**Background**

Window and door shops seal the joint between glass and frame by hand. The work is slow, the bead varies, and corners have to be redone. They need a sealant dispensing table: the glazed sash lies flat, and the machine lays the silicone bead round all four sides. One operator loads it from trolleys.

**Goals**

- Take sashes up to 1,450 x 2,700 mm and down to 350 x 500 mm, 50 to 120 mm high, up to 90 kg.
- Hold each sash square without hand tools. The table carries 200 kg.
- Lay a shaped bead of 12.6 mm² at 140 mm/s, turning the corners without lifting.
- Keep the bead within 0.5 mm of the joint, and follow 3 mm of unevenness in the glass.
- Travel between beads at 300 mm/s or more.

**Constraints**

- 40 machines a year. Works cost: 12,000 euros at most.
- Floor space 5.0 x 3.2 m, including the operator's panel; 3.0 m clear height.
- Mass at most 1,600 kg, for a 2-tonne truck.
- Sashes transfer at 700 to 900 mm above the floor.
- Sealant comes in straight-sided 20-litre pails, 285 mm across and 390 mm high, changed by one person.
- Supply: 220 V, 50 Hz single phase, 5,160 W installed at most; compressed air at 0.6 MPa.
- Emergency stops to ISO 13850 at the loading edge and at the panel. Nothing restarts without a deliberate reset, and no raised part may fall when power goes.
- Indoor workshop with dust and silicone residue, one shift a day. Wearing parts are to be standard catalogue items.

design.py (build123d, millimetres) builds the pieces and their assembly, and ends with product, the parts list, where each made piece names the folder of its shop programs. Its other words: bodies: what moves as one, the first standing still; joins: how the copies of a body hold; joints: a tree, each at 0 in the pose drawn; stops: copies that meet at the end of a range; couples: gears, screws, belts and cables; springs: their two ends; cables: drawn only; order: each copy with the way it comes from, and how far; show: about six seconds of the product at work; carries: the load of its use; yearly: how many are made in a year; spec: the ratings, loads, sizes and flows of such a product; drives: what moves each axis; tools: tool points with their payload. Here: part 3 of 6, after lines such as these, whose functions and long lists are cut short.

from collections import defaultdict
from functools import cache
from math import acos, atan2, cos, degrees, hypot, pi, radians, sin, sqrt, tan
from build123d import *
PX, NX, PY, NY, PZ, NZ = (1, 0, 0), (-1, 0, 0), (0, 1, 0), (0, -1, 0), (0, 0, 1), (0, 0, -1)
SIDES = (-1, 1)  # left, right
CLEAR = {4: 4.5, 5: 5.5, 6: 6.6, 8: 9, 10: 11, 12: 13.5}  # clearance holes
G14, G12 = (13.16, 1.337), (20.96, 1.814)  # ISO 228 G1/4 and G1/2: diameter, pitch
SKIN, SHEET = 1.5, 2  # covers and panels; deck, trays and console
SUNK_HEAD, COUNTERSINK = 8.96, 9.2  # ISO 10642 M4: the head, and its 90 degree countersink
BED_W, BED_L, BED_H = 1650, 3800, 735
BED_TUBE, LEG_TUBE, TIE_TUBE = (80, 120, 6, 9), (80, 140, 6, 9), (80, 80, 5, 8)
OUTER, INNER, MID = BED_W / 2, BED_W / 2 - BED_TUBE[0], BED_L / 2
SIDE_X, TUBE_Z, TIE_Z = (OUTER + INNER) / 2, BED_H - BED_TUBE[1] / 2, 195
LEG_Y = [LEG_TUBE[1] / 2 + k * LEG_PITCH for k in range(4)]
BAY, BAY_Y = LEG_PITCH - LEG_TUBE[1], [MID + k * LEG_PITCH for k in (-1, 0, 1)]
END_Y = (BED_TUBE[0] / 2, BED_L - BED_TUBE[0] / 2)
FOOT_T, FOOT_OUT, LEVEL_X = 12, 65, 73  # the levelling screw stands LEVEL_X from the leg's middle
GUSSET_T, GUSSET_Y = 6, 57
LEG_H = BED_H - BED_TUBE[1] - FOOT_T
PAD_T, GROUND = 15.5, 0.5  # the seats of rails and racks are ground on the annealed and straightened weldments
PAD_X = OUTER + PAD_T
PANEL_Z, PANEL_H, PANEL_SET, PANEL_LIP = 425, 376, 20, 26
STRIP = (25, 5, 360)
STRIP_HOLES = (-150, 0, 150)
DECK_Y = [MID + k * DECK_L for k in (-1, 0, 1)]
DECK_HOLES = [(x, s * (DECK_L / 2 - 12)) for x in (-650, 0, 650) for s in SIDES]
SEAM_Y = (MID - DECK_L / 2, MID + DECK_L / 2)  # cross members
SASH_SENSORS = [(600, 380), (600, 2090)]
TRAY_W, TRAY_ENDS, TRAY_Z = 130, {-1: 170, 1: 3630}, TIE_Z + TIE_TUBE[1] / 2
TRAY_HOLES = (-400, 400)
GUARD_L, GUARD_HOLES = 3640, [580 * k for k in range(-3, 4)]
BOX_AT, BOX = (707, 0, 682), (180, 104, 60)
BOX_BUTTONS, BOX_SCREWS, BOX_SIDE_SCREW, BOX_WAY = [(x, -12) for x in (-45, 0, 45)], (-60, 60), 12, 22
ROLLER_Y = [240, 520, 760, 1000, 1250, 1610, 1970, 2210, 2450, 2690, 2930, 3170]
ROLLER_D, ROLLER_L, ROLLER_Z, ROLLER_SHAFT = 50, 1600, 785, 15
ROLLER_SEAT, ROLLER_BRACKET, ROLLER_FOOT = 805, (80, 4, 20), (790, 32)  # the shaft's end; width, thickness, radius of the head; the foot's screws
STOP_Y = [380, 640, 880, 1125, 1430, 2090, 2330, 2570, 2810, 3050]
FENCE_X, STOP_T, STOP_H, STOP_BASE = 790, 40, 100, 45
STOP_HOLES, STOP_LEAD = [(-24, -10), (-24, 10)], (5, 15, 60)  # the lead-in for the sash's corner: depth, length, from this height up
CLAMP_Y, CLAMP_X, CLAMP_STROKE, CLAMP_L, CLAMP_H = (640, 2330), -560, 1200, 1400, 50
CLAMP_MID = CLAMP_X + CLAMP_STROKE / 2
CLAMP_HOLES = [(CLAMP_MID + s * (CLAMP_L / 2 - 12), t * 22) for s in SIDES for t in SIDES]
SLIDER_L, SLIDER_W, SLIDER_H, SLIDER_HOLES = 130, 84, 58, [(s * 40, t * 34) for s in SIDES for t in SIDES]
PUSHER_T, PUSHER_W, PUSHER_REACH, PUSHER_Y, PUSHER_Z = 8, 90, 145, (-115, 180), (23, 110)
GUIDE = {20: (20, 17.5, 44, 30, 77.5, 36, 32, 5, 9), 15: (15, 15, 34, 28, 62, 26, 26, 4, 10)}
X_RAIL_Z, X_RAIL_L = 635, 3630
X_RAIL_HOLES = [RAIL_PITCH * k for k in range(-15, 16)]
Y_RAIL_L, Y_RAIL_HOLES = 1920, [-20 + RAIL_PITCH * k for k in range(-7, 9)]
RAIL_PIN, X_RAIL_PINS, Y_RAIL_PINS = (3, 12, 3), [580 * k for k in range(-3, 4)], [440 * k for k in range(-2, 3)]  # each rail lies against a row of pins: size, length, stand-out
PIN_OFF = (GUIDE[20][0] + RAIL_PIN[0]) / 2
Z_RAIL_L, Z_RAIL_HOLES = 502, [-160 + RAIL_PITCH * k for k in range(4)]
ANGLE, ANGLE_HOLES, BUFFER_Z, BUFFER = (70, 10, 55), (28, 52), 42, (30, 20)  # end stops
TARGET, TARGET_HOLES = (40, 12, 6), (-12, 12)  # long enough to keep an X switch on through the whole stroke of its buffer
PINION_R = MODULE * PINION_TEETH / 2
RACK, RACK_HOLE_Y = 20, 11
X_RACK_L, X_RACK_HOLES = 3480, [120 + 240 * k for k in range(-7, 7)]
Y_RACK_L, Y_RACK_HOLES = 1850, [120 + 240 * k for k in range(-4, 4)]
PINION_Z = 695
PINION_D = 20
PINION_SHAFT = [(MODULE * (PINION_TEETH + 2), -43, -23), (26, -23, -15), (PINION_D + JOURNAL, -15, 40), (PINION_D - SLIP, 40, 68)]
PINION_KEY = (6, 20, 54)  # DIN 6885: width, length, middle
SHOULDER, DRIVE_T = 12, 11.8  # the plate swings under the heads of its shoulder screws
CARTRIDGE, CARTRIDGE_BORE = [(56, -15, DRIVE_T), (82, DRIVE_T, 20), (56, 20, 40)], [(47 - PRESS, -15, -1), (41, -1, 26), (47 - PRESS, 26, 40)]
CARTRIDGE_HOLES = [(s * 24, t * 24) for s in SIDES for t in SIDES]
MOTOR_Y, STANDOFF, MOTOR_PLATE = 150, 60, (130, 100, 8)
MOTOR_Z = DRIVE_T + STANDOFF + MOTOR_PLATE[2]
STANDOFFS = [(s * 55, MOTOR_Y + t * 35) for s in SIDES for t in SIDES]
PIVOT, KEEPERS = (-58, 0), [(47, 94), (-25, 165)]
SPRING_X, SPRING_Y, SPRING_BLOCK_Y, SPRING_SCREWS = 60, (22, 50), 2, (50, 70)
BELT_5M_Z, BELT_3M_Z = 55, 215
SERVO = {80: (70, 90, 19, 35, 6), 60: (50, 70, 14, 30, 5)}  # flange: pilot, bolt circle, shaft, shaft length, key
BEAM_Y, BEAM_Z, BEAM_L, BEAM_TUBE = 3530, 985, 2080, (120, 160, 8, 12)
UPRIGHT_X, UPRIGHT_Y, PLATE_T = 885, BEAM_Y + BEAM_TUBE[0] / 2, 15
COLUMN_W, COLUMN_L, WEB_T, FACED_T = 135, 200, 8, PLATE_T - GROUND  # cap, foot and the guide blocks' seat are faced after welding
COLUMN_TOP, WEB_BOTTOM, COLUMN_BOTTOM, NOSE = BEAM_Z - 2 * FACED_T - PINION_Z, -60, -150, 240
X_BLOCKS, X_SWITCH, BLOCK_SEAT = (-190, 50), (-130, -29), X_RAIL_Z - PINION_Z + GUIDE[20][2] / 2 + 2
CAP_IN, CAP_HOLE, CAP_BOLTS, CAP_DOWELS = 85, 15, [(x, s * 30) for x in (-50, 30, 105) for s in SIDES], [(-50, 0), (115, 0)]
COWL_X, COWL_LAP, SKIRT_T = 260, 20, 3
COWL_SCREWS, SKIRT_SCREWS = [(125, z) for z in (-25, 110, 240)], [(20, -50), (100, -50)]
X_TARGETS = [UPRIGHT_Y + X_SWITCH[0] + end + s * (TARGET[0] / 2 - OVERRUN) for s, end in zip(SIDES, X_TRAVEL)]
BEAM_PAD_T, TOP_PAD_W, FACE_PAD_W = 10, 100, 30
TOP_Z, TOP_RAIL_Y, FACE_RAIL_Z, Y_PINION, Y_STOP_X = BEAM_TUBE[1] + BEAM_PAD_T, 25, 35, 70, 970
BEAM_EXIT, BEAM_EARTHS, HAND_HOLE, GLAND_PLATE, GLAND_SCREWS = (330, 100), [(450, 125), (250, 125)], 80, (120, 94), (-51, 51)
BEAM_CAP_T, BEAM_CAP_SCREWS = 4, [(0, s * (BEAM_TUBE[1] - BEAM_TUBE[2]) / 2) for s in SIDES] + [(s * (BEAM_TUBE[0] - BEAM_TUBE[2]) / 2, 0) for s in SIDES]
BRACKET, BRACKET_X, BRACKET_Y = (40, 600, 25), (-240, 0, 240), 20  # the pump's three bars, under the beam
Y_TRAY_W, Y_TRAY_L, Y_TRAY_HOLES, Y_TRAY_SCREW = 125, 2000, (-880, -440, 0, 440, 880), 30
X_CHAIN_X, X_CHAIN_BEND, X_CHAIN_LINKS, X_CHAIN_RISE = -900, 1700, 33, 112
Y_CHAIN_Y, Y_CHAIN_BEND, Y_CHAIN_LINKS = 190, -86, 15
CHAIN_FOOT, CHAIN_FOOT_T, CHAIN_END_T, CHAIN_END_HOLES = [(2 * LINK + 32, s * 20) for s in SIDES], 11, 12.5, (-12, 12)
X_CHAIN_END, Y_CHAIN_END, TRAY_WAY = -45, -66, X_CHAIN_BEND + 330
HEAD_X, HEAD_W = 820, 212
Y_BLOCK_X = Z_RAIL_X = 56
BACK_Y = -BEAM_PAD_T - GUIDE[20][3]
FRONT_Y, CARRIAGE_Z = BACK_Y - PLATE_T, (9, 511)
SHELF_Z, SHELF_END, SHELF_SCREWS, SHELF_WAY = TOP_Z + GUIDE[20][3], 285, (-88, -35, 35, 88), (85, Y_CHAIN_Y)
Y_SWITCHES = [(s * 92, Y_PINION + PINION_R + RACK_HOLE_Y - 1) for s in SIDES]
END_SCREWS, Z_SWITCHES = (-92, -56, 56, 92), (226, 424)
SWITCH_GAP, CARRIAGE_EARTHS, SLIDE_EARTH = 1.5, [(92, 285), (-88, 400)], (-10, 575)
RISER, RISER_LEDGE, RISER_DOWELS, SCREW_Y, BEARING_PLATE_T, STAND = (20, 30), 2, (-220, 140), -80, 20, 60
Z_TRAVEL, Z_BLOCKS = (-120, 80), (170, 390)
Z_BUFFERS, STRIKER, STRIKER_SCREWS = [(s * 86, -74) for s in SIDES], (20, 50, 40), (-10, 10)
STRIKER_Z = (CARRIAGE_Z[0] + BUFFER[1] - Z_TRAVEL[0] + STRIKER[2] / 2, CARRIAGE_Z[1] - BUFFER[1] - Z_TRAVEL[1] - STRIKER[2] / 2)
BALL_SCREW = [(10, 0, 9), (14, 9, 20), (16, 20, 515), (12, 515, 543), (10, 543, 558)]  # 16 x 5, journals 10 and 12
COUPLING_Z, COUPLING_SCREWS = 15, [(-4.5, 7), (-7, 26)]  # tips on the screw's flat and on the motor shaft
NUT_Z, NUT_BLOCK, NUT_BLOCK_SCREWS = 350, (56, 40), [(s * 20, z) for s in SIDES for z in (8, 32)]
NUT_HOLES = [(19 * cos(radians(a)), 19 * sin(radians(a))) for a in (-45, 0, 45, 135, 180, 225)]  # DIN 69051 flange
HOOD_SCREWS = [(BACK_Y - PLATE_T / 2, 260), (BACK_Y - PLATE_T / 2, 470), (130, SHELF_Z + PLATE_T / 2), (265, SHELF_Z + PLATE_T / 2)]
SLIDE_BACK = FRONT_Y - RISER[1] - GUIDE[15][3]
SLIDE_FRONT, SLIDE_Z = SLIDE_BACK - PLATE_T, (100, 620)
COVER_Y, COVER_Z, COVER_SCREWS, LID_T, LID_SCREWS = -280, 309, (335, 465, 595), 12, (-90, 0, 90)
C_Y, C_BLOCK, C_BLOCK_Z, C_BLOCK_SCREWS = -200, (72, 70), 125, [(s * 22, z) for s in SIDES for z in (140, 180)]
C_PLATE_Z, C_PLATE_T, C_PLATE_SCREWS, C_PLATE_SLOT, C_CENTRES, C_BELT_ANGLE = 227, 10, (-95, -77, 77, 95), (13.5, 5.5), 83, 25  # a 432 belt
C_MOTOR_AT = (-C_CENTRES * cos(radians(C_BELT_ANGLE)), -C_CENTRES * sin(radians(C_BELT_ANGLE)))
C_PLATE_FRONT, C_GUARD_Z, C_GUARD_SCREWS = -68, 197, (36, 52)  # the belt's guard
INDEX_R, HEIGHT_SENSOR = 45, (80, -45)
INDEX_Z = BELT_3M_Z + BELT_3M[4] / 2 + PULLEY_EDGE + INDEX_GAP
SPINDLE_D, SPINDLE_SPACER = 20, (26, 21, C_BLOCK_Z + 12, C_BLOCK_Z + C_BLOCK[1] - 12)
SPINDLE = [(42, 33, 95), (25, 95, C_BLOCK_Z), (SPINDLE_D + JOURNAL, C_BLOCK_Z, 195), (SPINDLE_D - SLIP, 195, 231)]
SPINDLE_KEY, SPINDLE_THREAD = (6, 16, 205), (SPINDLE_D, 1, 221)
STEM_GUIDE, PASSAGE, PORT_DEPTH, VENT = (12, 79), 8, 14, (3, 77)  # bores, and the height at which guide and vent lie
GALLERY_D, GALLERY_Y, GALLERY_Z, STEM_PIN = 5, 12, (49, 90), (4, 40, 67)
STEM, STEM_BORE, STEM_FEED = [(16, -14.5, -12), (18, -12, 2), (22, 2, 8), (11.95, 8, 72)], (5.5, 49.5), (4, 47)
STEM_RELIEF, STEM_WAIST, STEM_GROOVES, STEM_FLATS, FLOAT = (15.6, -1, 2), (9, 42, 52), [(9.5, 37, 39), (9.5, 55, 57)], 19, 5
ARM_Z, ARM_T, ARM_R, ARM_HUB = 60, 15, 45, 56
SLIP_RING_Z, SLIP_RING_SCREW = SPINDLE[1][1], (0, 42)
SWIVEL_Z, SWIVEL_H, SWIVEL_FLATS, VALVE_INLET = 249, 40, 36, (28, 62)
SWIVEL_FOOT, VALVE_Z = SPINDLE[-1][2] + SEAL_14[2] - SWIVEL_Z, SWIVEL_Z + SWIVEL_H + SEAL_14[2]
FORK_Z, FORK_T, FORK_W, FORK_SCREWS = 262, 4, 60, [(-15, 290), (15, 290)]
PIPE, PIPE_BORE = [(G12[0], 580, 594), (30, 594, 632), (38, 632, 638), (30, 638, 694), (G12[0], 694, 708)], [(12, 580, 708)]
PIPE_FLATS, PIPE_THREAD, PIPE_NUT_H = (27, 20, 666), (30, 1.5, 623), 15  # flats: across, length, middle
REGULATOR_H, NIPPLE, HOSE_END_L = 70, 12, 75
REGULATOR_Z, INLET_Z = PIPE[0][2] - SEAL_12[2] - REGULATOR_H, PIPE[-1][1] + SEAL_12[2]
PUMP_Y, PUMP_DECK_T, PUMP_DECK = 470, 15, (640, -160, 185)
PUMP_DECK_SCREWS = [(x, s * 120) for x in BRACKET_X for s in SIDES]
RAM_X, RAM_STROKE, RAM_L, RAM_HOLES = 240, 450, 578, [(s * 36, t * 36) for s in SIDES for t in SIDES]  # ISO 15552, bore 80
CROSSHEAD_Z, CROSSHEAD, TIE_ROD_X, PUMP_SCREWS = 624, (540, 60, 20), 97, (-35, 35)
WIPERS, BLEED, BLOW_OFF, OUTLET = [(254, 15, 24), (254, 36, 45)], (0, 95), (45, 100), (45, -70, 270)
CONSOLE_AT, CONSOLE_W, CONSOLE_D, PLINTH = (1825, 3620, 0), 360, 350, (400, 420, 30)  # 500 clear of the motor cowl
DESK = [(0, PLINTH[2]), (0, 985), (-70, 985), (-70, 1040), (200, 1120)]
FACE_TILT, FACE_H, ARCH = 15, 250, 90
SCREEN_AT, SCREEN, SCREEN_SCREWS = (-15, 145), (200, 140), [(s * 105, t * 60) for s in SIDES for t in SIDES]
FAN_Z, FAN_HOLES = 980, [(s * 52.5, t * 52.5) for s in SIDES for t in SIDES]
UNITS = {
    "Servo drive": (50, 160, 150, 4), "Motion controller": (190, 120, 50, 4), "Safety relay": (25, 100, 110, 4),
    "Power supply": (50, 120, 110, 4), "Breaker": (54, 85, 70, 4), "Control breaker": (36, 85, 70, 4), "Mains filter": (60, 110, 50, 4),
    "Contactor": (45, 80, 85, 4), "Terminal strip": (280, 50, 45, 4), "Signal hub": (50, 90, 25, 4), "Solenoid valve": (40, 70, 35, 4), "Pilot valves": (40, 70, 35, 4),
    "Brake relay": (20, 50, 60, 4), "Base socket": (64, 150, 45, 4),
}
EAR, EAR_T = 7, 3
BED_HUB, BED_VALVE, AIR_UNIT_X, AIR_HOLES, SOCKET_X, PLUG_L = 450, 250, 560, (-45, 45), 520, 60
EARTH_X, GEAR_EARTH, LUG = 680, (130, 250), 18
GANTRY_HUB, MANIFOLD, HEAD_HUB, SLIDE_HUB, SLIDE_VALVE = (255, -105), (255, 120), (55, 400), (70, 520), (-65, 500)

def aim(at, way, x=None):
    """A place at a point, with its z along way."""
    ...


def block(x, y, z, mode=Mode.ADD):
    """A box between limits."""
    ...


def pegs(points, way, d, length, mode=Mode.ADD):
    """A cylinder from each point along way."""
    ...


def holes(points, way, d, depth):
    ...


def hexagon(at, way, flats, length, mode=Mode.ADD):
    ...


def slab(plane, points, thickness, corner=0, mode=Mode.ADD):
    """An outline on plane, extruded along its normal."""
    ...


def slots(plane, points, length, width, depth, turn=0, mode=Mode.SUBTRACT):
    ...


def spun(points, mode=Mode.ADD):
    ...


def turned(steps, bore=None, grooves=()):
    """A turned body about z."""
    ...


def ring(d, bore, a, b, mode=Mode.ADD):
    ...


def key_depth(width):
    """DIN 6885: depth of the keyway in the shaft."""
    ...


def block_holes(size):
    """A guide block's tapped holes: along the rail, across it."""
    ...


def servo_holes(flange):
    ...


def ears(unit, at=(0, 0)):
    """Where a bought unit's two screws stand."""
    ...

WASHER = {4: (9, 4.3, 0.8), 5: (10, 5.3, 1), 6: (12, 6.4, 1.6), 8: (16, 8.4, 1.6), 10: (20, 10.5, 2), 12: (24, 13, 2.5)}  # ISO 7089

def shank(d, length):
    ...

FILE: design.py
def make_valve_hose():
    """From the valve's inlet to the regulator; its bends leave the valve free. The cones of its nuts are drawn flat"""
    with BuildPart() as p:
        (x, low), high = (VALVE_INLET[0], VALVE_Z + VALVE_INLET[1] - 10), REGULATOR_Z - NIPPLE + 10
        with BuildLine() as way:
            middle = (x / 2, 0, (low + high) / 2)
            first_bend = TangentArc((x, 0, low + 40), middle, tangent=PZ)
            TangentArc(middle, (0, 0, high - 40), tangent=first_bend % 1)
        with BuildSketch(Plane((x, 0, low + 40))):
            Circle(6)
            Circle(4, mode=Mode.SUBTRACT)
        sweep(path=way.line)
        for at, inward in (((x, 0, low), PZ), ((0, 0, high), NZ)):
            hexagon(at, inward, 19, 18)
            pegs([at], inward, 16, 40)
            holes([at], inward, G14[0], 10)
            holes([at], inward, 8, 40)
    return p.part


def make_blow_off_valve():
    with BuildPart() as p:
        spun(shank(10, 12) + [(0, 0)])
        hexagon((0, 0, 0), PZ, 19, 22)
        pegs([(0, 0, 22)], PZ, 12, 10)
    return p.part


def make_inlet_valve():
    with BuildPart() as p:
        hexagon((0, 0, 0), PZ, 32, 16)
        block((-20, 20), (-20, 20), (16, 58))
        turned([(26, 58, 68), (G12[0], 68, 82)])
        pegs([(-20, 0, 37)], NX, 50, 36)  # air actuator
        pegs([(20, 0, 37)], PX, 28, 20)
        pegs([(30, -10, 37)], NY, 10, 14)
        holes([(0, 0, 0)], PZ, G12[0], 14)
        holes([(0, 0, 0)], PZ, 12, 82)
    return p.part


def make_regulator():
    with BuildPart() as p:
        turned([(G14[0], -NIPPLE, 0), (56, 0, REGULATOR_H)], [(8, -NIPPLE, REGULATOR_H - PORT_DEPTH), (G12[0], REGULATOR_H - PORT_DEPTH, REGULATOR_H)])
        pegs([(20, 0, 35)], PX, 44, 34)  # spring bonnet
        hexagon((54, 0, 35), PX, 17, 10)
    return p.part


def make_dispensing_valve():
    with BuildPart() as p:
        x, top = VALVE_INLET
        block((-20, 42), (-20, 20), (0, top - NIPPLE))
        pegs([(0, 0, 0)], NZ, G14[0], NIPPLE)
        pegs([(x, 0, top)], NZ, G14[0], NIPPLE)
        pegs([(42, 0, 25)], PX, 38, 46)  # air piston with suck-back
        pegs([(72, 0, 40)], PZ, 10, 14)
        holes([(0, 0, -NIPPLE)], PZ, 7, NIPPLE + 29)
        holes([(x, 0, top)], NZ, 8, top - 21)
        holes([(0, 0, 25)], PX, 6, x)
    return p.part


def make_swivel_body():
    with BuildPart() as p:
        turned([(40, 0, SWIVEL_H)], [(14.1, 0, 6), (24.1, 6, 18), (8, 18, SWIVEL_H - PORT_DEPTH), (G14[0], SWIVEL_H - PORT_DEPTH, SWIVEL_H)])
        for s in SIDES:
            block((s * SWIVEL_FLATS / 2, s * 25), (-20, 20), (0, SWIVEL_H), Mode.SUBTRACT)
    return p.part


def make_swivel_rotor():
    with BuildPart() as p:
        turned([(G14[0], SWIVEL_FOOT - NIPPLE, SWIVEL_FOOT), (14, SWIVEL_FOOT, 6.05), (24, 6.05, 17.95)])
        hexagon((0, 0, SWIVEL_FOOT), PZ, 22, 12)
        holes([(0, 0, SWIVEL_FOOT - NIPPLE)], PZ, 7, 50)
    return p.part


def make_slip_ring_rotor():
    with BuildPart() as p:
        turned([(42, 0, 8), (32, 8, 12), (38, 12, 24), (32, 24, 28)], [(SPINDLE[1][0] + 0.05, 0, 28)])
        holes([(0, 0, 4)], NX, 5, 21)
    return p.part


def make_slip_ring_stator():
    with BuildPart() as p:
        top = C_BLOCK_Z - SLIP_RING_Z
        turned([(56, 8.5, top - 2)], [(32.1, 8.5, 11.9), (38.1, 11.9, 24.1), (32.1, 24.1, top - 2)])
        block((-7, 7), (24, SLIP_RING_SCREW[1] + 7), (top - 2, top))  # the tab that holds it still
        holes([(*SLIP_RING_SCREW, top)], NZ, CLEAR[4], 2)
    return p.part


def make_base_plug():
    """The hood on the socket's rear face, with its two latches; the console's cables end in it."""
    with BuildPart() as p:
        w, h, depth, _ = UNITS["Base socket"]
        block((w / 2, w / 2 + PLUG_L), (6 - h / 2, h / 2 - 6), (5, depth - 8))
        for s in SIDES:
            block((w / 2, w / 2 + 22), (s * (h / 2 - 6), s * h / 2), (12, depth - 15))
    return p.part


SENSOR_L = 55


def make_sensor():
    """An M12 x 1 barrel; the origin is its sensing face."""
    with BuildPart() as p:
        turned([(12, 0, SENSOR_L - 5), (9, SENSOR_L - 5, SENSOR_L)])
    return p.part


def make_button(head):
    """A 22 mm panel device; the panel's face is z = 0."""
    with BuildPart() as p:
        turned([(18, -34, -16), (22, -16, 0), (29, 0, 6)])
        if head == "mushroom":
            spun([(0, 6), (10, 6), (10, 16), (20, 18), (20, 25), (14, 30), (0, 32)])
        else:
            pegs([(0, 0, 6)], PZ, 23, 4)
        if head == "handle":
            block((-5, 5), (-22, 22), (10, 26))
    return p.part


def make_gland():
    with BuildPart() as p:
        turned([(22, -12, 0), (24, 0, 26)])
        hexagon((0, 0, 0), PZ, 27, 6)
        holes([(0, 0, -12)], PZ, 12, 38)
    return p.part


def make_screen():
    with BuildPart() as p:
        w, h = SCREEN[0] / 2, SCREEN[1] / 2
        slab(Plane.XY, [(-w - 11, -h - 10), (w + 11, -h - 10), (w + 11, h + 10), (-w - 11, h + 10)], 9, 5)
        block((-w, w), (-h, h), (8, 9), Mode.SUBTRACT)
        block((1 - w, w - 1), (1 - h, h - 1), (0, -35))
        holes([(x, y, 0) for x, y in SCREEN_SCREWS], PZ, 4, 7.5)
    return p.part


def make_fan():
    with BuildPart() as p:
        slab(Plane.XY, [(-60, -60), (60, -60), (60, 60), (-60, 60)], 25, 6)
        ring(114, 42, 0, 25, Mode.SUBTRACT)
        with PolarLocations(39, 7):
            with Locations(Pos(0, 0, 12.5) * Rot(35, 0, 0)):
                Box(40, 24, 1.5)
        holes([(x, y, 0) for x, y in FAN_HOLES], PZ, CLEAR[4], 25)
    return p.part


def make_unit(unit):
    """A case with two ears and its row of terminals or ports; it stands on z = 0."""
    with BuildPart() as p:
        w, h, depth, d = UNITS[unit]
        block((-w / 2, w / 2), (-h / 2, h / 2), (0, depth - 6))
        block((4 - w / 2, w / 2 - 4), (6 - h / 2, h / 2 - 6), (0, depth))
        block((-10, 10), (-h / 2 - 2 * EAR, h / 2 + 2 * EAR), (0, EAR_T))
        holes([(x, y, 0) for x, y in ears(unit)], PZ, CLEAR[d], EAR_T)
    return p.part


def make_grommet(hole, wall):
    """It lines a hole in a wall that lies under z = 0."""
    with BuildPart() as p:
        r = hole / 2
        spun([(r - 2, 2), (r + 1.5, 2), (r + 2.5, 1), (r + 2.5, 0), (r, 0), (r, -wall), (r + 0.8, -wall), (r - 0.5, -wall - 2.5), (r - 2, -wall - 2.5)])
    return p.part


def make_edging(length, width, wall, gap):
    """It lines a slot along y in a wall that lies under z = 0. The plugs pass before it is fitted."""
    with BuildPart() as p:
        for more, z, depth in ((5, 0, 2), (0, -wall, wall), (1.6, -wall - 2, 2)):
            slots(Plane.XY.offset(z), [(0, 0)], length + more, width + more, depth, 90, Mode.ADD)
        slots(Plane.XY.offset(-wall - 2), [(0, 0)], length - 4, gap, wall + 4, 90)
    return p.part


def make_earth_lug():
    with BuildPart() as p:
        ring(10, 5.3, 0, 1)
        block((4, LUG), (-2.5, 2.5), (0, 1))
        pegs([(8, 0, 3.5)], PX, 6, LUG - 8)
    return p.part


def make_air_unit():
    """Filter, regulator with gauge, pressure switch and dump valve on one bracket; it hangs on z = 0."""
    with BuildPart() as p:
        block((-55, 55), (-15, 15), (0, EAR_T))
        block((-34, 34), (-22, 22), (0, 55))
        pegs([(0, -22, 30)], NY, 44, 80)
        pegs([(0, 22, 30)], PY, 34, 32)
        pegs([(0, 0, 55)], PZ, 40, 18)
        holes([(x, 0, 0) for x in AIR_HOLES], PZ, CLEAR[5], EAR_T)
    return p.part


def make_pump_manifold():
    """Two regulators with gauges, for ram and air motor, on their valve block; it stands on z = 0."""
    with BuildPart() as p:
        block((-55, 55), (-15, 15), (0, EAR_T))
        block((-34, 34), (-20, 20), (0, 140))
        pegs([(0, 20, z) for z in (40, 105)], PY, 42, 22)
        pegs([(34, 0, z) for z in (40, 105)], PX, 28, 4)
        holes([(x, 0, 0) for x in AIR_HOLES], PZ, CLEAR[5], EAR_T)
    return p.part


# Where everything stands

PLACES = defaultdict(list)


def put(piece, places):
    """Adds copies of a piece, and gives their names."""
    first = len(PLACES[piece])
    PLACES[piece] += places
    return [f"{piece}-{k + 1}" for k in range(first, len(PLACES[piece]))]


def drive_in(piece, frames, points, way):
    """Screws that bear at points of each frame, their shanks along way."""
    return put(piece, [f * aim(p, -Vector(way)) for f in frames for p in points])


def bearings(number, places):
    """Inner rings, outer rings."""
    return put(f"Bearing {number} inner", places), put(f"Bearing {number} outer", places)


def sensors(piece, faces, to_nut):
    """Barrel sensors, each with its lock nut to_nut behind its face."""
    return put(piece, faces), put("Sensor nut", [f * Pos(0, 0, to_nut) for f in faces])


def units(unit, places):
    """Bought units and their screws."""
    return put(unit, places), drive_in("Screw M4x8", places, [(x, y, EAR_T) for x, y in ears(unit)], NZ)


def clinched(d, frames, points, way):
    """Clinch nuts pressed in along way, at points of each frame."""
    return drive_in(f"Clinch nut M{d}", frames, points, way)


def earth_points(places):
    """Toothed washers, lugs on them, and the screws through both."""
    return put("Toothed washer", places), put("Earth lug", [f * Pos(0, 0, 0.6) for f in places]), drive_in("Screw M5x12", places, [(0, 0, 1.6)], NZ)


def panel_nuts(places, t):
    return put("Panel nut", [f * Pos(0, 0, -t) * Rot(180, 0, 0) for f in places])


FLOOR = Location()
TURNED = {-1: Rot(0, 0, 180), 1: Location()}
GANTRY = Pos(0, BEAM_Y, BEAM_Z)
HEAD = GANTRY * Pos(HEAD_X, 0, 0)
C_AXIS = HEAD * Pos(0, C_Y, 0)
Z_AXIS = HEAD * Pos(0, SCREW_Y, 0)
PUMP = GANTRY * Pos(0, PUMP_Y, PUMP_DECK_T)
CONSOLE = Pos(*CONSOLE_AT)
FACE = CONSOLE * Pos(0, *DESK[-1]) * Rot(90 - FACE_TILT, 0, 0)
UPRIGHTS = [Pos(s * UPRIGHT_X, UPRIGHT_Y, PINION_Z) * TURNED[s] for s in SIDES]
DRIVES = [aim((s * UPRIGHT_X, UPRIGHT_Y, PINION_Z), (s, 0, 0), (0, s, 0)) for s in SIDES] + [HEAD * Pos(0, Y_PINION, SHELF_Z + PLATE_T)]

# Bed weldment
LEGS = [Pos(s * SIDE_X, y, 0) * TURNED[s] for s in SIDES for y in LEG_Y]
feet = put("Foot plate", LEGS)
legs = put("Leg", [f * Pos(0, 0, FOOT_T + LEG_H / 2) for f in LEGS])
foot_gussets = put("Foot gusset", [f * Pos(LEG_TUBE[0] / 2, s * GUSSET_Y, FOOT_T) * Rot(90, 0, 0) for f in LEGS for s in SIDES])
cross_ties = put("Cross tie", [Pos(0, y, TIE_Z) for y in (END_Y[0], *LEG_Y[1:3])]) + put("Rear tie", [Pos(0, END_Y[1], TIE_Z)])
side_ties = put("Left tie", [Pos(-SIDE_X, y, TIE_Z) for y in BAY_Y]) + put("Right tie", [Pos(SIDE_X, y, TIE_Z) for y in BAY_Y])
side_beams = put("Left beam", [Pos(-SIDE_X, MID, TUBE_Z)]) + put("Right beam", [Pos(SIDE_X, MID, TUBE_Z)])
end_beams = put("Front beam", [Pos(0, END_Y[0], TUBE_Z)]) + put("Rear beam", [Pos(0, END_Y[1], TUBE_Z)])
members = put("Clamp member", [Pos(0, CLAMP_Y[0], TUBE_Z)]) + put("Rear clamp member", [Pos(0, CLAMP_Y[1], TUBE_Z)])
members += put("Seam member", [Pos(0, y, TUBE_Z) for y in SEAM_Y]) + put("Cross member", [Pos(0, y, TUBE_Z) for y in (MID, BED_L - CLAMP_Y[0])])
pads = put("Left pad", [Pos(-PAD_X, MID, TUBE_Z)]) + put("Right pad", [Pos(PAD_X, MID, TUBE_Z)])
END_PANELS = [Pos(0, 0, PANEL_Z), Pos(0, BED_L, PANEL_Z) * TURNED[-1]]
SIDE_PANELS = [Pos(s * OUTER, y, PANEL_Z) * Rot(0, 0, s * 90) for s in SIDES for y in BAY_Y]
STRIPS = [f * Pos(s * (w - STRIP[0]) / 2, PANEL_SET, 0) for frames, w in ((END_PANELS, 2 * INNER), (SIDE_PANELS, BAY)) for f in frames for s in SIDES]
strips = put("Panel strip", [f * Pos(0, STRIP[1] / 2, 0) for f in STRIPS])
level_nuts = put("Levelling nut", [f * Pos(LEVEL_X, 0, FOOT_T) * Rot(0, 0, 30) for f in LEGS])
level_screws = put("Levelling screw", [f * Pos(LEVEL_X, 0, 50) * Rot(0, 0, 30) for f in LEGS])

# What is screwed to the bed
panels = put("End panel", END_PANELS) + put("Side panel", SIDE_PANELS)
panel_screws = drive_in("Button screw M5x8", STRIPS, [(0, -SKIN, z) for z in STRIP_HOLES], PY)
DECKS = [Pos(0, y, BED_H) for y in DECK_Y]
decks = put("Front deck", DECKS[:1]) + put("Middle deck", DECKS[1:2]) + put("Rear deck", DECKS[2:])
deck_screws = drive_in("Button screw M5x10", DECKS, [(x, y, SHEET) for x, y in DECK_HOLES], NZ)
sash_sensors, sash_nuts = sensors("Optical sensor", [aim((x, y, BED_H + 14), NZ) for x, y in SASH_SENSORS], 14)
sash_top_nuts = put("Sensor nut", [Pos(x, y, BED_H + SHEET) for x, y in SASH_SENSORS])
X_RAILS = [aim((s * PAD_X, MID, X_RAIL_Z), (s, 0, 0), PY) for s in SIDES]
x_rails = put("X rail", X_RAILS)
x_rail_pins = put("Dowel 3x12", [f * Pos(x, -s * PIN_OFF, RAIL_PIN[2] - RAIL_PIN[1]) for f, s in zip(X_RAILS, SIDES) for x in X_RAIL_PINS])
x_blocks = put("Guide block 20", [f * Pos(UPRIGHT_Y + y - MID, 0, 0) * TURNED[t] for f in X_RAILS for y, t in zip(X_BLOCKS, SIDES)])
x_rail_screws = drive_in("Screw M5x20", X_RAILS, [(x, 0, GUIDE[20][8]) for x in X_RAIL_HOLES], NZ)
X_RACKS = [f * Pos(s * (MID - UPRIGHT_Y), PINION_R, PAD_X - UPRIGHT_X) for f, s in zip(DRIVES, SIDES)]
x_racks = put("X rack", X_RACKS)
x_rack_screws = drive_in("Screw M5x25", X_RACKS, [(x, RACK_HOLE_Y, RACK - 6) for x in X_RACK_HOLES], NZ)
TARGETS = [aim((s * PAD_X, y, PINION_Z + X_SWITCH[1]), (s, 0, 0), PY) for s in SIDES for y in X_TARGETS]
x_targets = put("Switch target", TARGETS)
x_target_screws = drive_in("Countersunk screw M4x16", TARGETS, [(x, 0, TARGET[2] - (COUNTERSINK - SUNK_HEAD) / 2) for x in TARGET_HOLES], NZ)
GUARDS = [Pos(s * PAD_X, MID, BED_H) * TURNED[s] for s in SIDES]
guards = put("Rack guard", GUARDS)
guard_screws = drive_in("Button screw M4x8", GUARDS, [(-PAD_T / 2, y, SKIN) for y in GUARD_HOLES], NZ)
X_STOPS = [aim((s * PAD_X, MID + t * (MID - ANGLE[0]), X_RAIL_Z), (s, 0, 0), (0, t, 0)) for s in SIDES for t in SIDES]
Y_STOPS = [GANTRY * Pos(s * Y_STOP_X, BEAM_TUBE[0] / 2, TOP_Z) * TURNED[s] for s in SIDES]
end_stops = put("End stop", X_STOPS + Y_STOPS)
end_stop_washers = drive_in("Washer M8", X_STOPS + Y_STOPS, [(x, 0, ANGLE[1]) for x in ANGLE_HOLES], NZ)
end_stop_screws = drive_in("Screw M8x20", X_STOPS + Y_STOPS, [(x, 0, ANGLE[1] + WASHER[8][2]) for x in ANGLE_HOLES], NZ)
buffers = drive_in("Buffer", X_STOPS + Y_STOPS, [(0, 0, BUFFER_Z)], PX)
bed_trays = put("Front tray", [Pos(-OUTER, MID, TRAY_Z)]) + put("Rear tray", [Pos(-OUTER, MID, TRAY_Z)])
bed_tray_screws = drive_in("Button screw M5x8", [FLOOR], [(-OUTER - SHEET, c + y, TIE_Z) for c in BAY_Y for y in TRAY_HOLES], PX)
CHAINS = [Pos(X_CHAIN_X, X_CHAIN_BEND, TRAY_Z) * Rot(0, 0, 90), GANTRY * Pos(Y_CHAIN_BEND, Y_CHAIN_Y, SHEET)]
chains = put("X chain", CHAINS[:1]) + put("Y chain", CHAINS[1:])
chain_screws = drive_in("Button screw M5x12", CHAINS, [(x, y, -SHEET) for x, y in CHAIN_FOOT], PZ)

CHAIN_ENDS = [Pos(X_CHAIN_X, UPRIGHT_Y + X_CHAIN_END, PINION_Z + COLUMN_BOTTOM) * Rot(0, 0, 90), HEAD * Pos(Y_CHAIN_END, Y_CHAIN_Y, SHELF_Z)]
chain_ends = put("X chain end", CHAIN_ENDS[:1]) + put("Y chain end", CHAIN_ENDS[1:])
chain_end_screws = drive_in("Screw M5x12", CHAIN_ENDS, [(x, 0, -6) for x in CHAIN_END_HOLES], PZ)
BOX_BACK = Pos(*BOX_AT)
BOX_LID = BOX_BACK * Pos(0, -BOX[2], 0) * Rot(-90, 0, 0)
box_back, box_lid = put("Button box back", [BOX_BACK]), put("Button box", [BOX_LID])
box_back_screws = drive_in("Button screw M5x10", [BOX_BACK], [(x, -SHEET, 0) for x in BOX_SCREWS], PY)
box_screws = [n for s in SIDES for n in drive_in("Button screw M4x8", [BOX_BACK], [(s * BOX[0] / 2, -BOX_SIDE_SCREW, 0)], (-s, 0, 0))]
box_clinches = [n for s in SIDES for n in clinched(4, [BOX_BACK], [(s * (BOX[0] / 2 - SKIN - SHEET), -BOX_SIDE_SCREW, 0)], (s, 0, 0))]
BUTTONS = [BOX_BACK * aim((x, -BOX[2], z), NY) for x, z in BOX_BUTTONS]
box_buttons = put("Start button", BUTTONS[::2]) + put("Emergency stop", BUTTONS[1:2])
box_nuts = panel_nuts(BUTTONS, SKIN)
CLAMP_FACES = [y - BED_TUBE[0] / 2 for y in CLAMP_Y]
bed_hub, bed_hub_screws = units("Signal hub", [aim((BED_HUB, CLAMP_FACES[0], TUBE_Z), NY, PZ)])
clamp_valves, clamp_valve_screws = units("Solenoid valve", [aim((BED_VALVE, y, TUBE_Z), NY, PX) for y in CLAMP_FACES])
SOCKET = aim((SOCKET_X, END_Y[1], TIE_Z - TIE_TUBE[1] / 2), NZ, PY)
(base_socket, base_socket_screws), base_plug = units("Base socket", [SOCKET]), put("Base plug", [SOCKET])
AIR_UNIT = aim((AIR_UNIT_X, BED_L, TUBE_Z), PY, NX)
air_unit = put("Air unit", [AIR_UNIT])
air_unit_screws = drive_in("Screw M5x12", [AIR_UNIT], [(x, 0, EAR_T) for x in AIR_HOLES], NZ)

# Rollers, edge stops and side clamps
ROLLERS = [aim((0, y, ROLLER_Z), PX, PY) for y in ROLLER_Y]
ROLLER_ENDS = [Pos(s * ROLLER_SEAT, y, ROLLER_Z) * TURNED[s] for y in ROLLER_Y for s in SIDES]
rollers, roller_shafts, roller_brackets = put("Roller", ROLLERS), put("Roller shaft", ROLLERS), put("Roller bracket", ROLLER_ENDS)
roller_shaft_screws = drive_in("Screw M8x16", ROLLER_ENDS, [(ROLLER_BRACKET[1], 0, 0)], NX)
roller_screws = drive_in("Screw M6x12", ROLLER_ENDS, [(ROLLER_FOOT[0] - ROLLER_SEAT, s * ROLLER_FOOT[1], BED_H - ROLLER_Z + ROLLER_BRACKET[1]) for s in SIDES], NZ)
FENCES = [Pos(FENCE_X, y, BED_H) for y in STOP_Y]
edge_stops = put("Edge stop", FENCES)
edge_stop_washers = drive_in("Washer M6", FENCES, [(x, y, STOP_BASE) for x, y in STOP_HOLES], NZ)
edge_stop_screws = drive_in("Screw M6x55", FENCES, [(x, y, STOP_BASE + WASHER[6][2]) for x, y in STOP_HOLES], NZ)
CLAMPS = [Pos(0, y, BED_H + SHEET) for y in CLAMP_Y]
PUSHERS = [f * Pos(CLAMP_X, 0, SLIDER_H) for f in CLAMPS]
clamp_cylinders, clamp_sliders = put("Clamp cylinder", [f * Pos(CLAMP_MID, 0, 0) for f in CLAMPS]), put("Clamp slider", [f * Pos(CLAMP_X, 0, 0) for f in CLAMPS])
clamp_screws = drive_in("Screw M6x60", CLAMPS, [(x, y, CLAMP_H) for x, y in CLAMP_HOLES], NZ)
pushers, pusher_pads = put("Pusher", PUSHERS), put("Pusher pad", [f * Pos(PUSHER_T - PUSHER_REACH, 0, 0) for f in PUSHERS])
pusher_screws = drive_in("Button screw M6x16", PUSHERS, [(x, y, PUSHER_T) for x, y in SLIDER_HOLES], NZ)

# Gantry
side_plates = put("Left side plate", [Pos(UPRIGHTS[0].position)]) + put("Right side plate", UPRIGHTS[1:])
webs = put("Column web", [f * Pos(0, s * (COLUMN_L - WEB_T) / 2, 0) for f in UPRIGHTS for s in SIDES])
column_gussets = put("Column gusset", [f * Pos(-PLATE_T, s * (COLUMN_L / 2 - 20), COLUMN_TOP) for f in UPRIGHTS for s in SIDES])
CAPS = [f * Pos(0, 0, COLUMN_TOP) for f in UPRIGHTS]
column_caps, beam_feet = put("Column cap", CAPS), put("Beam foot", [f * Pos(0, 0, FACED_T) for f in CAPS])
dowels = put("Dowel 10x24", [CAPS[0] * Pos(x, y, 2) for x, y in CAP_DOWELS])
cap_washers = drive_in("Washer M12", CAPS, [(x, y, 0) for x, y in CAP_BOLTS], PZ)
cap_bolts = drive_in("Screw M12x30", CAPS, [(x, y, -WASHER[12][2]) for x, y in CAP_BOLTS], PZ)
x_block_screws = [n for s in SIDES for n in drive_in("Screw M5x20", [Pos(s * UPRIGHT_X, UPRIGHT_Y, X_RAIL_Z)],
    [(0, y + u, v) for y in X_BLOCKS for u, v in block_holes(20)], (-s, 0, 0))]
x_switches, x_switch_nuts = sensors("Proximity switch", [aim((s * (PAD_X + 8), UPRIGHT_Y + X_SWITCH[0], PINION_Z + X_SWITCH[1]), (s, 0, 0)) for s in SIDES],
    UPRIGHT_X - PAD_X - 8)
cowls = put("Motor cowl", UPRIGHTS)
cowl_screws = [n for s in SIDES for n in drive_in("Button screw M5x10", UPRIGHTS, [(x, s * (COLUMN_L / 2 + SKIN), z) for x, z in COWL_SCREWS], (0, -s, 0))]
skirts = put("Column skirt", [f * Pos(0, 0, COLUMN_BOTTOM) for f in UPRIGHTS])
skirt_screws = [n for s in SIDES for n in drive_in("Button screw M5x16", UPRIGHTS, [(x, s * COLUMN_L / 2, z) for x, z in SKIRT_SCREWS], (0, -s, 0))]
skirt_clinches = [[n for s in SIDES for n in clinched(5, [f], [(x, s * (COLUMN_L / 2 - WEB_T - SKIRT_T), z) for x, z in SKIRT_SCREWS], (0, s, 0))] for f in UPRIGHTS]
skirt_clinches[0] += clinched(5, CHAIN_ENDS[:1], [(x, 0, SKIRT_T) for x in CHAIN_END_HOLES], NZ)
beam = put("Beam", [GANTRY])
BEAM_ENDS = [GANTRY * Pos(s * BEAM_L / 2, BEAM_TUBE[0] / 2, BEAM_TUBE[1] / 2) * TURNED[s] for s in SIDES]
beam_caps, beam_cap_screws = put("Beam cap", BEAM_ENDS), drive_in("Button screw M4x12", BEAM_ENDS, [(BEAM_CAP_T, y, z) for y, z in BEAM_CAP_SCREWS], NX)
GLAND = GANTRY * aim((BEAM_EXIT[0], BEAM_TUBE[0], BEAM_EXIT[1]), PY, PX)
gland_plate, gland_screws = put("Gland plate", [GLAND]), drive_in("Button screw M5x10", [GLAND], [(x, 0, SHEET) for x in GLAND_SCREWS], NZ)
beam_pads = put("Top pad", [GANTRY * Pos(0, 0, TOP_Z)]) + put("Face pad", [GANTRY * Pos(0, 0, FACE_RAIL_Z)])
brackets = put("Pump bracket", [GANTRY * Pos(x, BRACKET_Y, 0) for x in BRACKET_X])
Y_RAILS = [GANTRY * Pos(0, TOP_RAIL_Y, TOP_Z), GANTRY * aim((0, -BEAM_PAD_T, FACE_RAIL_Z), NY, PX)]
y_rails = put("Y rail", Y_RAILS)
y_rail_pins = put("Dowel 3x12", [f * Pos(x, -PIN_OFF, RAIL_PIN[2] - RAIL_PIN[1]) for f in Y_RAILS for x in Y_RAIL_PINS])
y_blocks = put("Guide block 20", [f * Pos(HEAD_X + s * Y_BLOCK_X, 0, 0) * TURNED[s] for f in Y_RAILS for s in SIDES])
y_rail_screws = drive_in("Screw M5x16", Y_RAILS, [(x, 0, GUIDE[20][8]) for x in Y_RAIL_HOLES], NZ)
Y_RACK = DRIVES[2] * Pos(-HEAD_X, PINION_R, TOP_Z - SHELF_Z - PLATE_T)
y_rack = put("Y rack", [Y_RACK])
y_rack_screws = drive_in("Screw M5x20", [Y_RACK], [(x, RACK_HOLE_Y, RACK - 6) for x in Y_RACK_HOLES], NZ)
beam_tray = put("Beam tray", [GANTRY * Pos(0, BEAM_TUBE[0], 0)])
beam_tray_screws = drive_in("Screw M6x12", [GANTRY], [(x, BEAM_TUBE[0] + SHEET, Y_TRAY_SCREW) for x in Y_TRAY_HOLES], NY)


def reduction_unit(f, along_rack):
    """The copies of one unit, its pinion rolled along_rack from the rack's middle."""
    shaft, motor = f * Rot(0, 0, degrees(along_rack / PINION_R)), f * Pos(0, MOTOR_Y, MOTOR_Z)
    rotor, end = motor * TURNED[-1], PINION_SHAFT[-1][2] + 0.5
    inner, outer = bearings(6204, [f * Pos(0, 0, z) for _, z, _ in CARTRIDGE_BORE[::2]])
    return dict(
        inner=inner, outer=outer, plate=put("Drive plate", [f]), cartridge=put("Bearing cartridge", [f]),
            shaft=put("Pinion shaft", [shaft]), sleeve=put("Pinion spacer", [shaft]),
        cartridge_screws=drive_in("Screw M5x16", [f], [(x, y, CARTRIDGE[1][2]) for x, y in CARTRIDGE_HOLES], NZ),
        block=put("Spring block", [f]), spring=put("Mesh spring", [f * aim((SPRING_X, SPRING_Y[0], SHOULDER / 2), PY)]),
        guide=drive_in("Screw M6x60", [f], [(SPRING_X, SPRING_BLOCK_Y - 1, SHOULDER / 2)], PY),  # its head stays 1 off the block, so the spring works
        mounts=drive_in("Shoulder screw", [f], [(x, y, SHOULDER) for x, y in (PIVOT, *KEEPERS)], NZ)
        + drive_in("Screw M5x20", [f], [(x, SPRING_BLOCK_Y + 10, SHOULDER) for x in SPRING_SCREWS], NZ),
        key=put("Key 6x20", [shaft * Pos(PINION_D / 2 - key_depth(PINION_KEY[0]), 0, PINION_KEY[2])]),
        pulley=put("Pinion pulley", [shaft * Pos(0, 0, BELT_5M_Z)]), washer=put("Pulley washer", [shaft * Pos(0, 0, end)]),
        end_screw=drive_in("Screw M6x16", [shaft], [(0, 0, end + 3)], NZ),
        standoffs=put("Standoff", [f * Pos(x, y, DRIVE_T) for x, y in STANDOFFS]), motor_plate=put("Motor plate", [motor]),
        plate_washers=drive_in("Washer M6", [f], [(x, y, MOTOR_Z) for x, y in STANDOFFS], NZ),
        plate_screws=drive_in("Screw M6x20", [f], [(x, y, MOTOR_Z + WASHER[6][2]) for x, y in STANDOFFS], NZ),
        stator=put("Servo 860 W", [rotor]), rotor=put("Servo 860 W rotor", [rotor]),
        motor_screws=drive_in("Screw M5x16", [motor], [(x, y, 8) for x, y in servo_holes(80)], NZ),
        motor_pulley=put("Motor pulley", [rotor * Pos(0, 0, BELT_5M_Z - MOTOR_Z)]),
        set_screw=drive_in("Set screw M5x6", [rotor], [(-SERVO[80][2] / 2 - 6, 0, BELT_5M_Z + 15 - MOTOR_Z)], PX),
        belt=put("Belt 5M", [f * Pos(0, 0, BELT_5M_Z)]),
    )


left_unit, right_unit, y_unit = (reduction_unit(f, s) for f, s in zip(DRIVES, (MID - UPRIGHT_Y, UPRIGHT_Y - MID, HEAD_X)))

# Carriage
carriage_plate, shelf, hood = put("Carriage plate", [HEAD]), put("Carriage shelf", [HEAD]), put("Carriage hood", [HEAD])
hood_cheeks = put("Hood cheek", [HEAD * Pos(x, 0, 0) for x in (-HEAD_W / 2 - SKIN, HEAD_W / 2)])
shelf_screws = drive_in("Screw M6x30", [HEAD], [(x, FRONT_Y, SHELF_Z + PLATE_T / 2) for x in SHELF_SCREWS], PY)
y_block_screws = drive_in("Screw M5x20", Y_RAILS, [(HEAD_X + s * Y_BLOCK_X + u, v, GUIDE[20][3] + PLATE_T) for s in SIDES for u, v in block_holes(20)], NZ)
hood_screws = [n for s in SIDES for n in drive_in("Button screw M4x8", [HEAD], [(s * (HEAD_W / 2 + SKIN), y, z) for y, z in HOOD_SCREWS], (-s, 0, 0))]
y_switches, y_switch_nuts = sensors("Proximity switch", [HEAD * Pos(x, y, TOP_Z + RACK + SWITCH_GAP) for x, y in Y_SWITCHES],
    SHELF_Z + PLATE_T - TOP_Z - RACK - SWITCH_GAP)
z_switches, z_switch_nuts = sensors("Proximity switch", [HEAD * aim((0, FRONT_Y - 3.5, z), PY) for z in Z_SWITCHES], PLATE_T + 3.5)
head_hub, head_hub_screws = units("Signal hub", [HEAD * aim((HEAD_HUB[0], BACK_Y, HEAD_HUB[1]), PY, NX)])
RISERS = [HEAD * aim((s * Z_RAIL_X, FRONT_Y, sum(CARRIAGE_Z) / 2), NY, PZ) for s in SIDES]
Z_RAILS = [f * Pos(0, 0, RISER[1]) for f in RISERS]
risers, z_rails = put("Rail riser", RISERS), put("Z rail", Z_RAILS)
riser_dowels = put("Dowel 8x24", [f * Pos(x, 0, -12) for f in RISERS for x in RISER_DOWELS])
z_blocks = put("Guide block 15", [f * Pos(z - sum(CARRIAGE_Z) / 2, 0, 0) for f in Z_RAILS for z in Z_BLOCKS])
z_rail_screws = drive_in("Screw M4x50", Z_RAILS, [(x, 0, GUIDE[15][8]) for x in Z_RAIL_HOLES], NZ)
STAND_Z = CARRIAGE_Z[1] + BEARING_PLATE_T
lower_plate, upper_plate = put("Lower bearing plate", [Z_AXIS * Pos(0, 0, CARRIAGE_Z[0] - PLATE_T)]), put("Upper bearing plate", [Z_AXIS * Pos(0, 0, CARRIAGE_Z[1])])
lower_screws = drive_in("Screw M6x30", [HEAD], [(x, BACK_Y - PLATE_T / 2, CARRIAGE_Z[0] - PLATE_T) for x in END_SCREWS], PZ)
upper_screws = drive_in("Screw M6x35", [HEAD], [(x, BACK_Y - PLATE_T / 2, STAND_Z) for x in END_SCREWS], NZ)
z_buffers = [n for z, way in zip(CARRIAGE_Z, (NZ, PZ)) for n in drive_in("Buffer", [HEAD], [(x, y, z) for x, y in Z_BUFFERS], way)]
tail_inner, tail_outer = bearings(6000, [Z_AXIS * Pos(0, 0, BALL_SCREW[0][2] - 8)])
thrust_inner, thrust_outer = bearings(7001, [Z_AXIS * Pos(0, 0, STAND_Z - z) for z in (16, 8)])
ball_screw, ball_nut = put("Ball screw", [Z_AXIS]), put("Ball nut", [Z_AXIS * Pos(0, 0, NUT_Z)])
screw_locknut, coupling = put("Locknut M12", [Z_AXIS * Pos(0, 0, STAND_Z)]), put("Jaw coupling", [Z_AXIS * Pos(0, 0, STAND_Z + COUPLING_Z)])
coupling_screws = drive_in("Set screw M5x6", PLACES["Jaw coupling"], [(x - 6, 0, z) for x, z in COUPLING_SCREWS], PX)
Z_MOTOR = Z_AXIS * Pos(0, 0, STAND_Z + STAND)
motor_stand = put("Motor stand", [Z_AXIS * Pos(0, 0, STAND_Z)])
z_stator, z_rotor = put("Brake servo 400 W", [Z_MOTOR]), put("Brake servo 400 W rotor", [Z_MOTOR])
z_motor_screws = drive_in("Screw M5x80", [Z_MOTOR], [(x, y, 8) for x, y in servo_holes(60)], NZ)

# Slide and dispensing head
slide_plate, head_cover, head_lid = put("Slide plate", [HEAD]), put("Head cover", [HEAD]), put("Head lid", [HEAD * Pos(0, 0, SLIDE_Z[1])])
Z_BLOCK_HOLES = [(s * Z_RAIL_X + u, z + v) for s in SIDES for z in Z_BLOCKS for u, v in block_holes(15)]
z_block_washers = drive_in("Washer M4", [HEAD], [(x, SLIDE_FRONT, z) for x, z in Z_BLOCK_HOLES], PY)
z_block_screws = drive_in("Screw M4x20", [HEAD], [(x, SLIDE_FRONT - WASHER[4][2], z) for x, z in Z_BLOCK_HOLES], PY)
nut_block = put("Nut block", [Z_AXIS * Pos(0, 0, NUT_Z)])
nut_screws = drive_in("Screw M5x20", [Z_AXIS], [(x, y, NUT_Z - 10) for x, y in NUT_HOLES], PZ)
nut_block_screws = drive_in("Screw M5x25", [HEAD], [(x, SLIDE_FRONT, NUT_Z + z) for x, z in NUT_BLOCK_SCREWS], PY)
lid_screws = drive_in("Screw M6x25", [HEAD], [(x, SLIDE_BACK - PLATE_T / 2, SLIDE_Z[1] + LID_T) for x in LID_SCREWS], NZ)
cover_screws = [n for s in SIDES for n in drive_in("Button screw M4x8", [HEAD],
    [(s * (HEAD_W / 2 + SKIN), SLIDE_BACK - PLATE_T / 2, z) for z in COVER_SCREWS], (-s, 0, 0))]
slide_hub, slide_hub_screws = units("Signal hub", [HEAD * aim((SLIDE_HUB[0], SLIDE_FRONT, SLIDE_HUB[1]), NY, PX)])
slide_valve, slide_valve_screws = units("Pilot valves", [HEAD * aim((SLIDE_VALVE[0], SLIDE_FRONT, SLIDE_VALVE[1]), NY, PX)])
STRIKERS = [HEAD * Pos(x, SLIDE_BACK, z) for z in STRIKER_Z for x, _ in Z_BUFFERS]
strikers, striker_screws = put("Striker", STRIKERS), drive_in("Screw M6x30", STRIKERS, [(0, -PLATE_T, z) for z in STRIKER_SCREWS], PY)
on_c = lambda piece, z=0: put(piece, [C_AXIS * Pos(0, 0, z)])
spindle_block, c_plate, fork = on_c("Spindle block", C_BLOCK_Z), on_c("Swivel motor plate", C_PLATE_Z), on_c("Torque fork", FORK_Z)
spindle_block_screws = drive_in("Screw M6x30", [HEAD], [(x, SLIDE_BACK, z) for x, z in C_BLOCK_SCREWS], NY)
c_plate_washers = drive_in("Washer M5", [HEAD], [(x, SLIDE_BACK, C_PLATE_Z + C_PLATE_T / 2) for x in C_PLATE_SCREWS], NY)
c_plate_screws = drive_in("Screw M5x25", [HEAD], [(x, SLIDE_BACK + WASHER[5][2], C_PLATE_Z + C_PLATE_T / 2) for x in C_PLATE_SCREWS], NY)
fork_screws = drive_in("Screw M5x12", [HEAD], [(x, SLIDE_FRONT - FORK_T, z) for x, z in FORK_SCREWS], PY)
belt_guard, spindle_spacer = on_c("Belt guard", C_GUARD_Z), on_c("Spindle spacer")
belt_guard_screws = [n for s in SIDES for n in drive_in("Button screw M4x8", [C_AXIS],
    [(s * (HEAD_W / 2 + SKIN), y, C_PLATE_Z + C_PLATE_T / 2) for y in C_GUARD_SCREWS], (-s, 0, 0))]
c_inner, c_outer = bearings(6004, [C_AXIS * Pos(0, 0, C_BLOCK_Z + z) for z in (0, C_BLOCK[1] - 12)])
spindle, spindle_pulley, spindle_locknut = on_c("Spindle"), on_c("Spindle pulley", BELT_3M_Z), on_c("Locknut M20", BELT_3M_Z + 8)
spindle_key = put("Key 6x16", [C_AXIS * Pos(SPINDLE_D / 2 - key_depth(SPINDLE_KEY[0]), 0, SPINDLE_KEY[2])])
C_MOTOR = C_AXIS * Pos(*C_MOTOR_AT, C_PLATE_Z + C_PLATE_T)
c_stator, c_rotor = put("Servo 400 W", [C_MOTOR]), put("Servo 400 W rotor", [C_MOTOR])
c_motor_screws = drive_in("Screw M5x16", [C_MOTOR], [(x, y, 8) for x, y in servo_holes(60)], NZ)
C_PULLEY = C_MOTOR * Pos(0, 0, BELT_3M_Z - C_PLATE_Z - C_PLATE_T)
c_motor_pulley, c_set_screw = put("Swivel motor pulley", [C_PULLEY]), drive_in("Set screw M5x6", [C_PULLEY], [(-SERVO[60][2] / 2 - 6, 0, 12)], PX)
c_belt = put("Belt 3M", [C_AXIS * Pos(0, 0, BELT_3M_Z) * Rot(0, 0, 90 + C_BELT_ANGLE)])
index_switch, index_nut = sensors("Proximity switch", [C_AXIS * Pos(0, -INDEX_R, INDEX_Z)], C_PLATE_Z + C_PLATE_T - INDEX_Z)
height_sensor, height_nut = sensors("Optical sensor", [C_AXIS * Pos(*HEIGHT_SENSOR, C_PLATE_Z - 25)], C_PLATE_T + 25)
ARM = C_AXIS * Pos(0, 0, ARM_Z) * Rot(0, 0, -90)
sensor_arm, arm_screw = put("Sensor arm", [ARM]), drive_in("Set screw M5x6", [ARM], [(-SPINDLE[0][0] / 2 - 6, 0, ARM_T / 2)], PX)
edge_sensor, edge_nut = sensors("Optical sensor", [ARM * Pos(ARM_R, 0, -32)], 26)
stem, nozzle, union_nut = on_c("Nozzle stem"), on_c("Nozzle"), on_c("Union nut")
nozzle_spring = on_c("Nozzle spring", STEM[2][2])
stem_seals = put("Stem seal", [C_AXIS * Pos(0, 0, (a + b) / 2) for _, a, b in STEM_GROOVES])
stem_pin = put("Dowel 4x40", [C_AXIS * aim((-STEM_PIN[1] / 2, 0, STEM_PIN[2]), PX)])
gallery_plugs = drive_in("Expander plug 5", [C_AXIS], [(0, GALLERY_Y, SPINDLE[0][1] + 0.5)], PZ)
gallery_plugs += drive_in("Expander plug 5", [C_AXIS], [(0, SPINDLE[0][0] / 2 - 0.5, z) for z in GALLERY_Z], NY)
passage_plug = drive_in("Expander plug 8", [C_AXIS], [(0, 0, STEM_GUIDE[1] + 1)], PZ)
slip_rotor, slip_stator = on_c("Slip ring rotor", SLIP_RING_Z), on_c("Slip ring stator", SLIP_RING_Z)
slip_set_screw = drive_in("Set screw M5x6", [C_AXIS], [(-SPINDLE[1][0] / 2 - 6, 0, SLIP_RING_Z + 4)], PX)
slip_tab_screw = drive_in("Screw M4x8", [C_AXIS], [(*SLIP_RING_SCREW, C_BLOCK_Z - 2)], PZ)
swivel_body, swivel_rotor, valve, valve_hose = on_c("Swivel body", SWIVEL_Z), on_c("Swivel rotor", SWIVEL_Z), on_c("Dispensing valve", VALVE_Z), on_c("Valve hose")
swivel_seals = on_c("Bonded seal 13", SPINDLE[-1][2]) + on_c("Bonded seal 13", SWIVEL_Z + SWIVEL_H)
regulator, feed_pipe, inlet_valve = on_c("Regulator", REGULATOR_Z), on_c("Feed pipe"), on_c("Inlet valve", INLET_Z)
pipe_nut, pipe_seals = on_c("Pipe nut", SLIDE_Z[1] - PIPE_NUT_H), on_c("Bonded seal 21", REGULATOR_Z + REGULATOR_H) + on_c("Bonded seal 21", PIPE[-1][1])
HOSE_ENDS = [C_AXIS * Pos(0, 0, INLET_Z + 82 - NIPPLE), PUMP * Pos(OUTLET[0], OUTLET[1], OUTLET[2] + 14 - NIPPLE)]
hose_ends = put("Hose end", HOSE_ENDS)

# Pump
pump_deck = put("Pump deck", [PUMP])
pump_deck_screws = drive_in("Screw M8x35", [PUMP], [(x, y, -PUMP_DECK_T - BRACKET[2]) for x, y in PUMP_DECK_SCREWS], PZ)
RAMS = [PUMP * Pos(s * RAM_X, 0, 0) for s in SIDES]
ram_cylinders, ram_rods = put("Ram cylinder", RAMS), put("Ram rod", RAMS)
ram_screws = drive_in("Screw M10x30", RAMS, [(x, y, -PUMP_DECK_T) for x, y in RAM_HOLES], PZ)
CROSSHEAD_TOP = CROSSHEAD_Z + CROSSHEAD[2]
crosshead, rod_nuts = put("Crosshead", [PUMP * Pos(0, 0, CROSSHEAD_Z)]), put("Rod nut", [f * Pos(0, 0, CROSSHEAD_TOP) for f in RAMS])
tie_rods = put("Tie rod", [PUMP * Pos(s * TIE_ROD_X, 0, 0) for s in SIDES])
crosshead_screws = drive_in("Screw M12x40", [PUMP], [(s * TIE_ROD_X, 0, CROSSHEAD_TOP) for s in SIDES],
    NZ) + drive_in("Screw M10x35", [PUMP], [(x, 0, CROSSHEAD_TOP) for x in PUMP_SCREWS], NZ)
pump, follower, pail = put("Pump", [PUMP]), put("Follower plate", [PUMP]), put("Pail", [PUMP])
wipers = put("Wiper ring", [PUMP * Pos(0, 0, (a + b) / 2) for _, a, b in WIPERS])
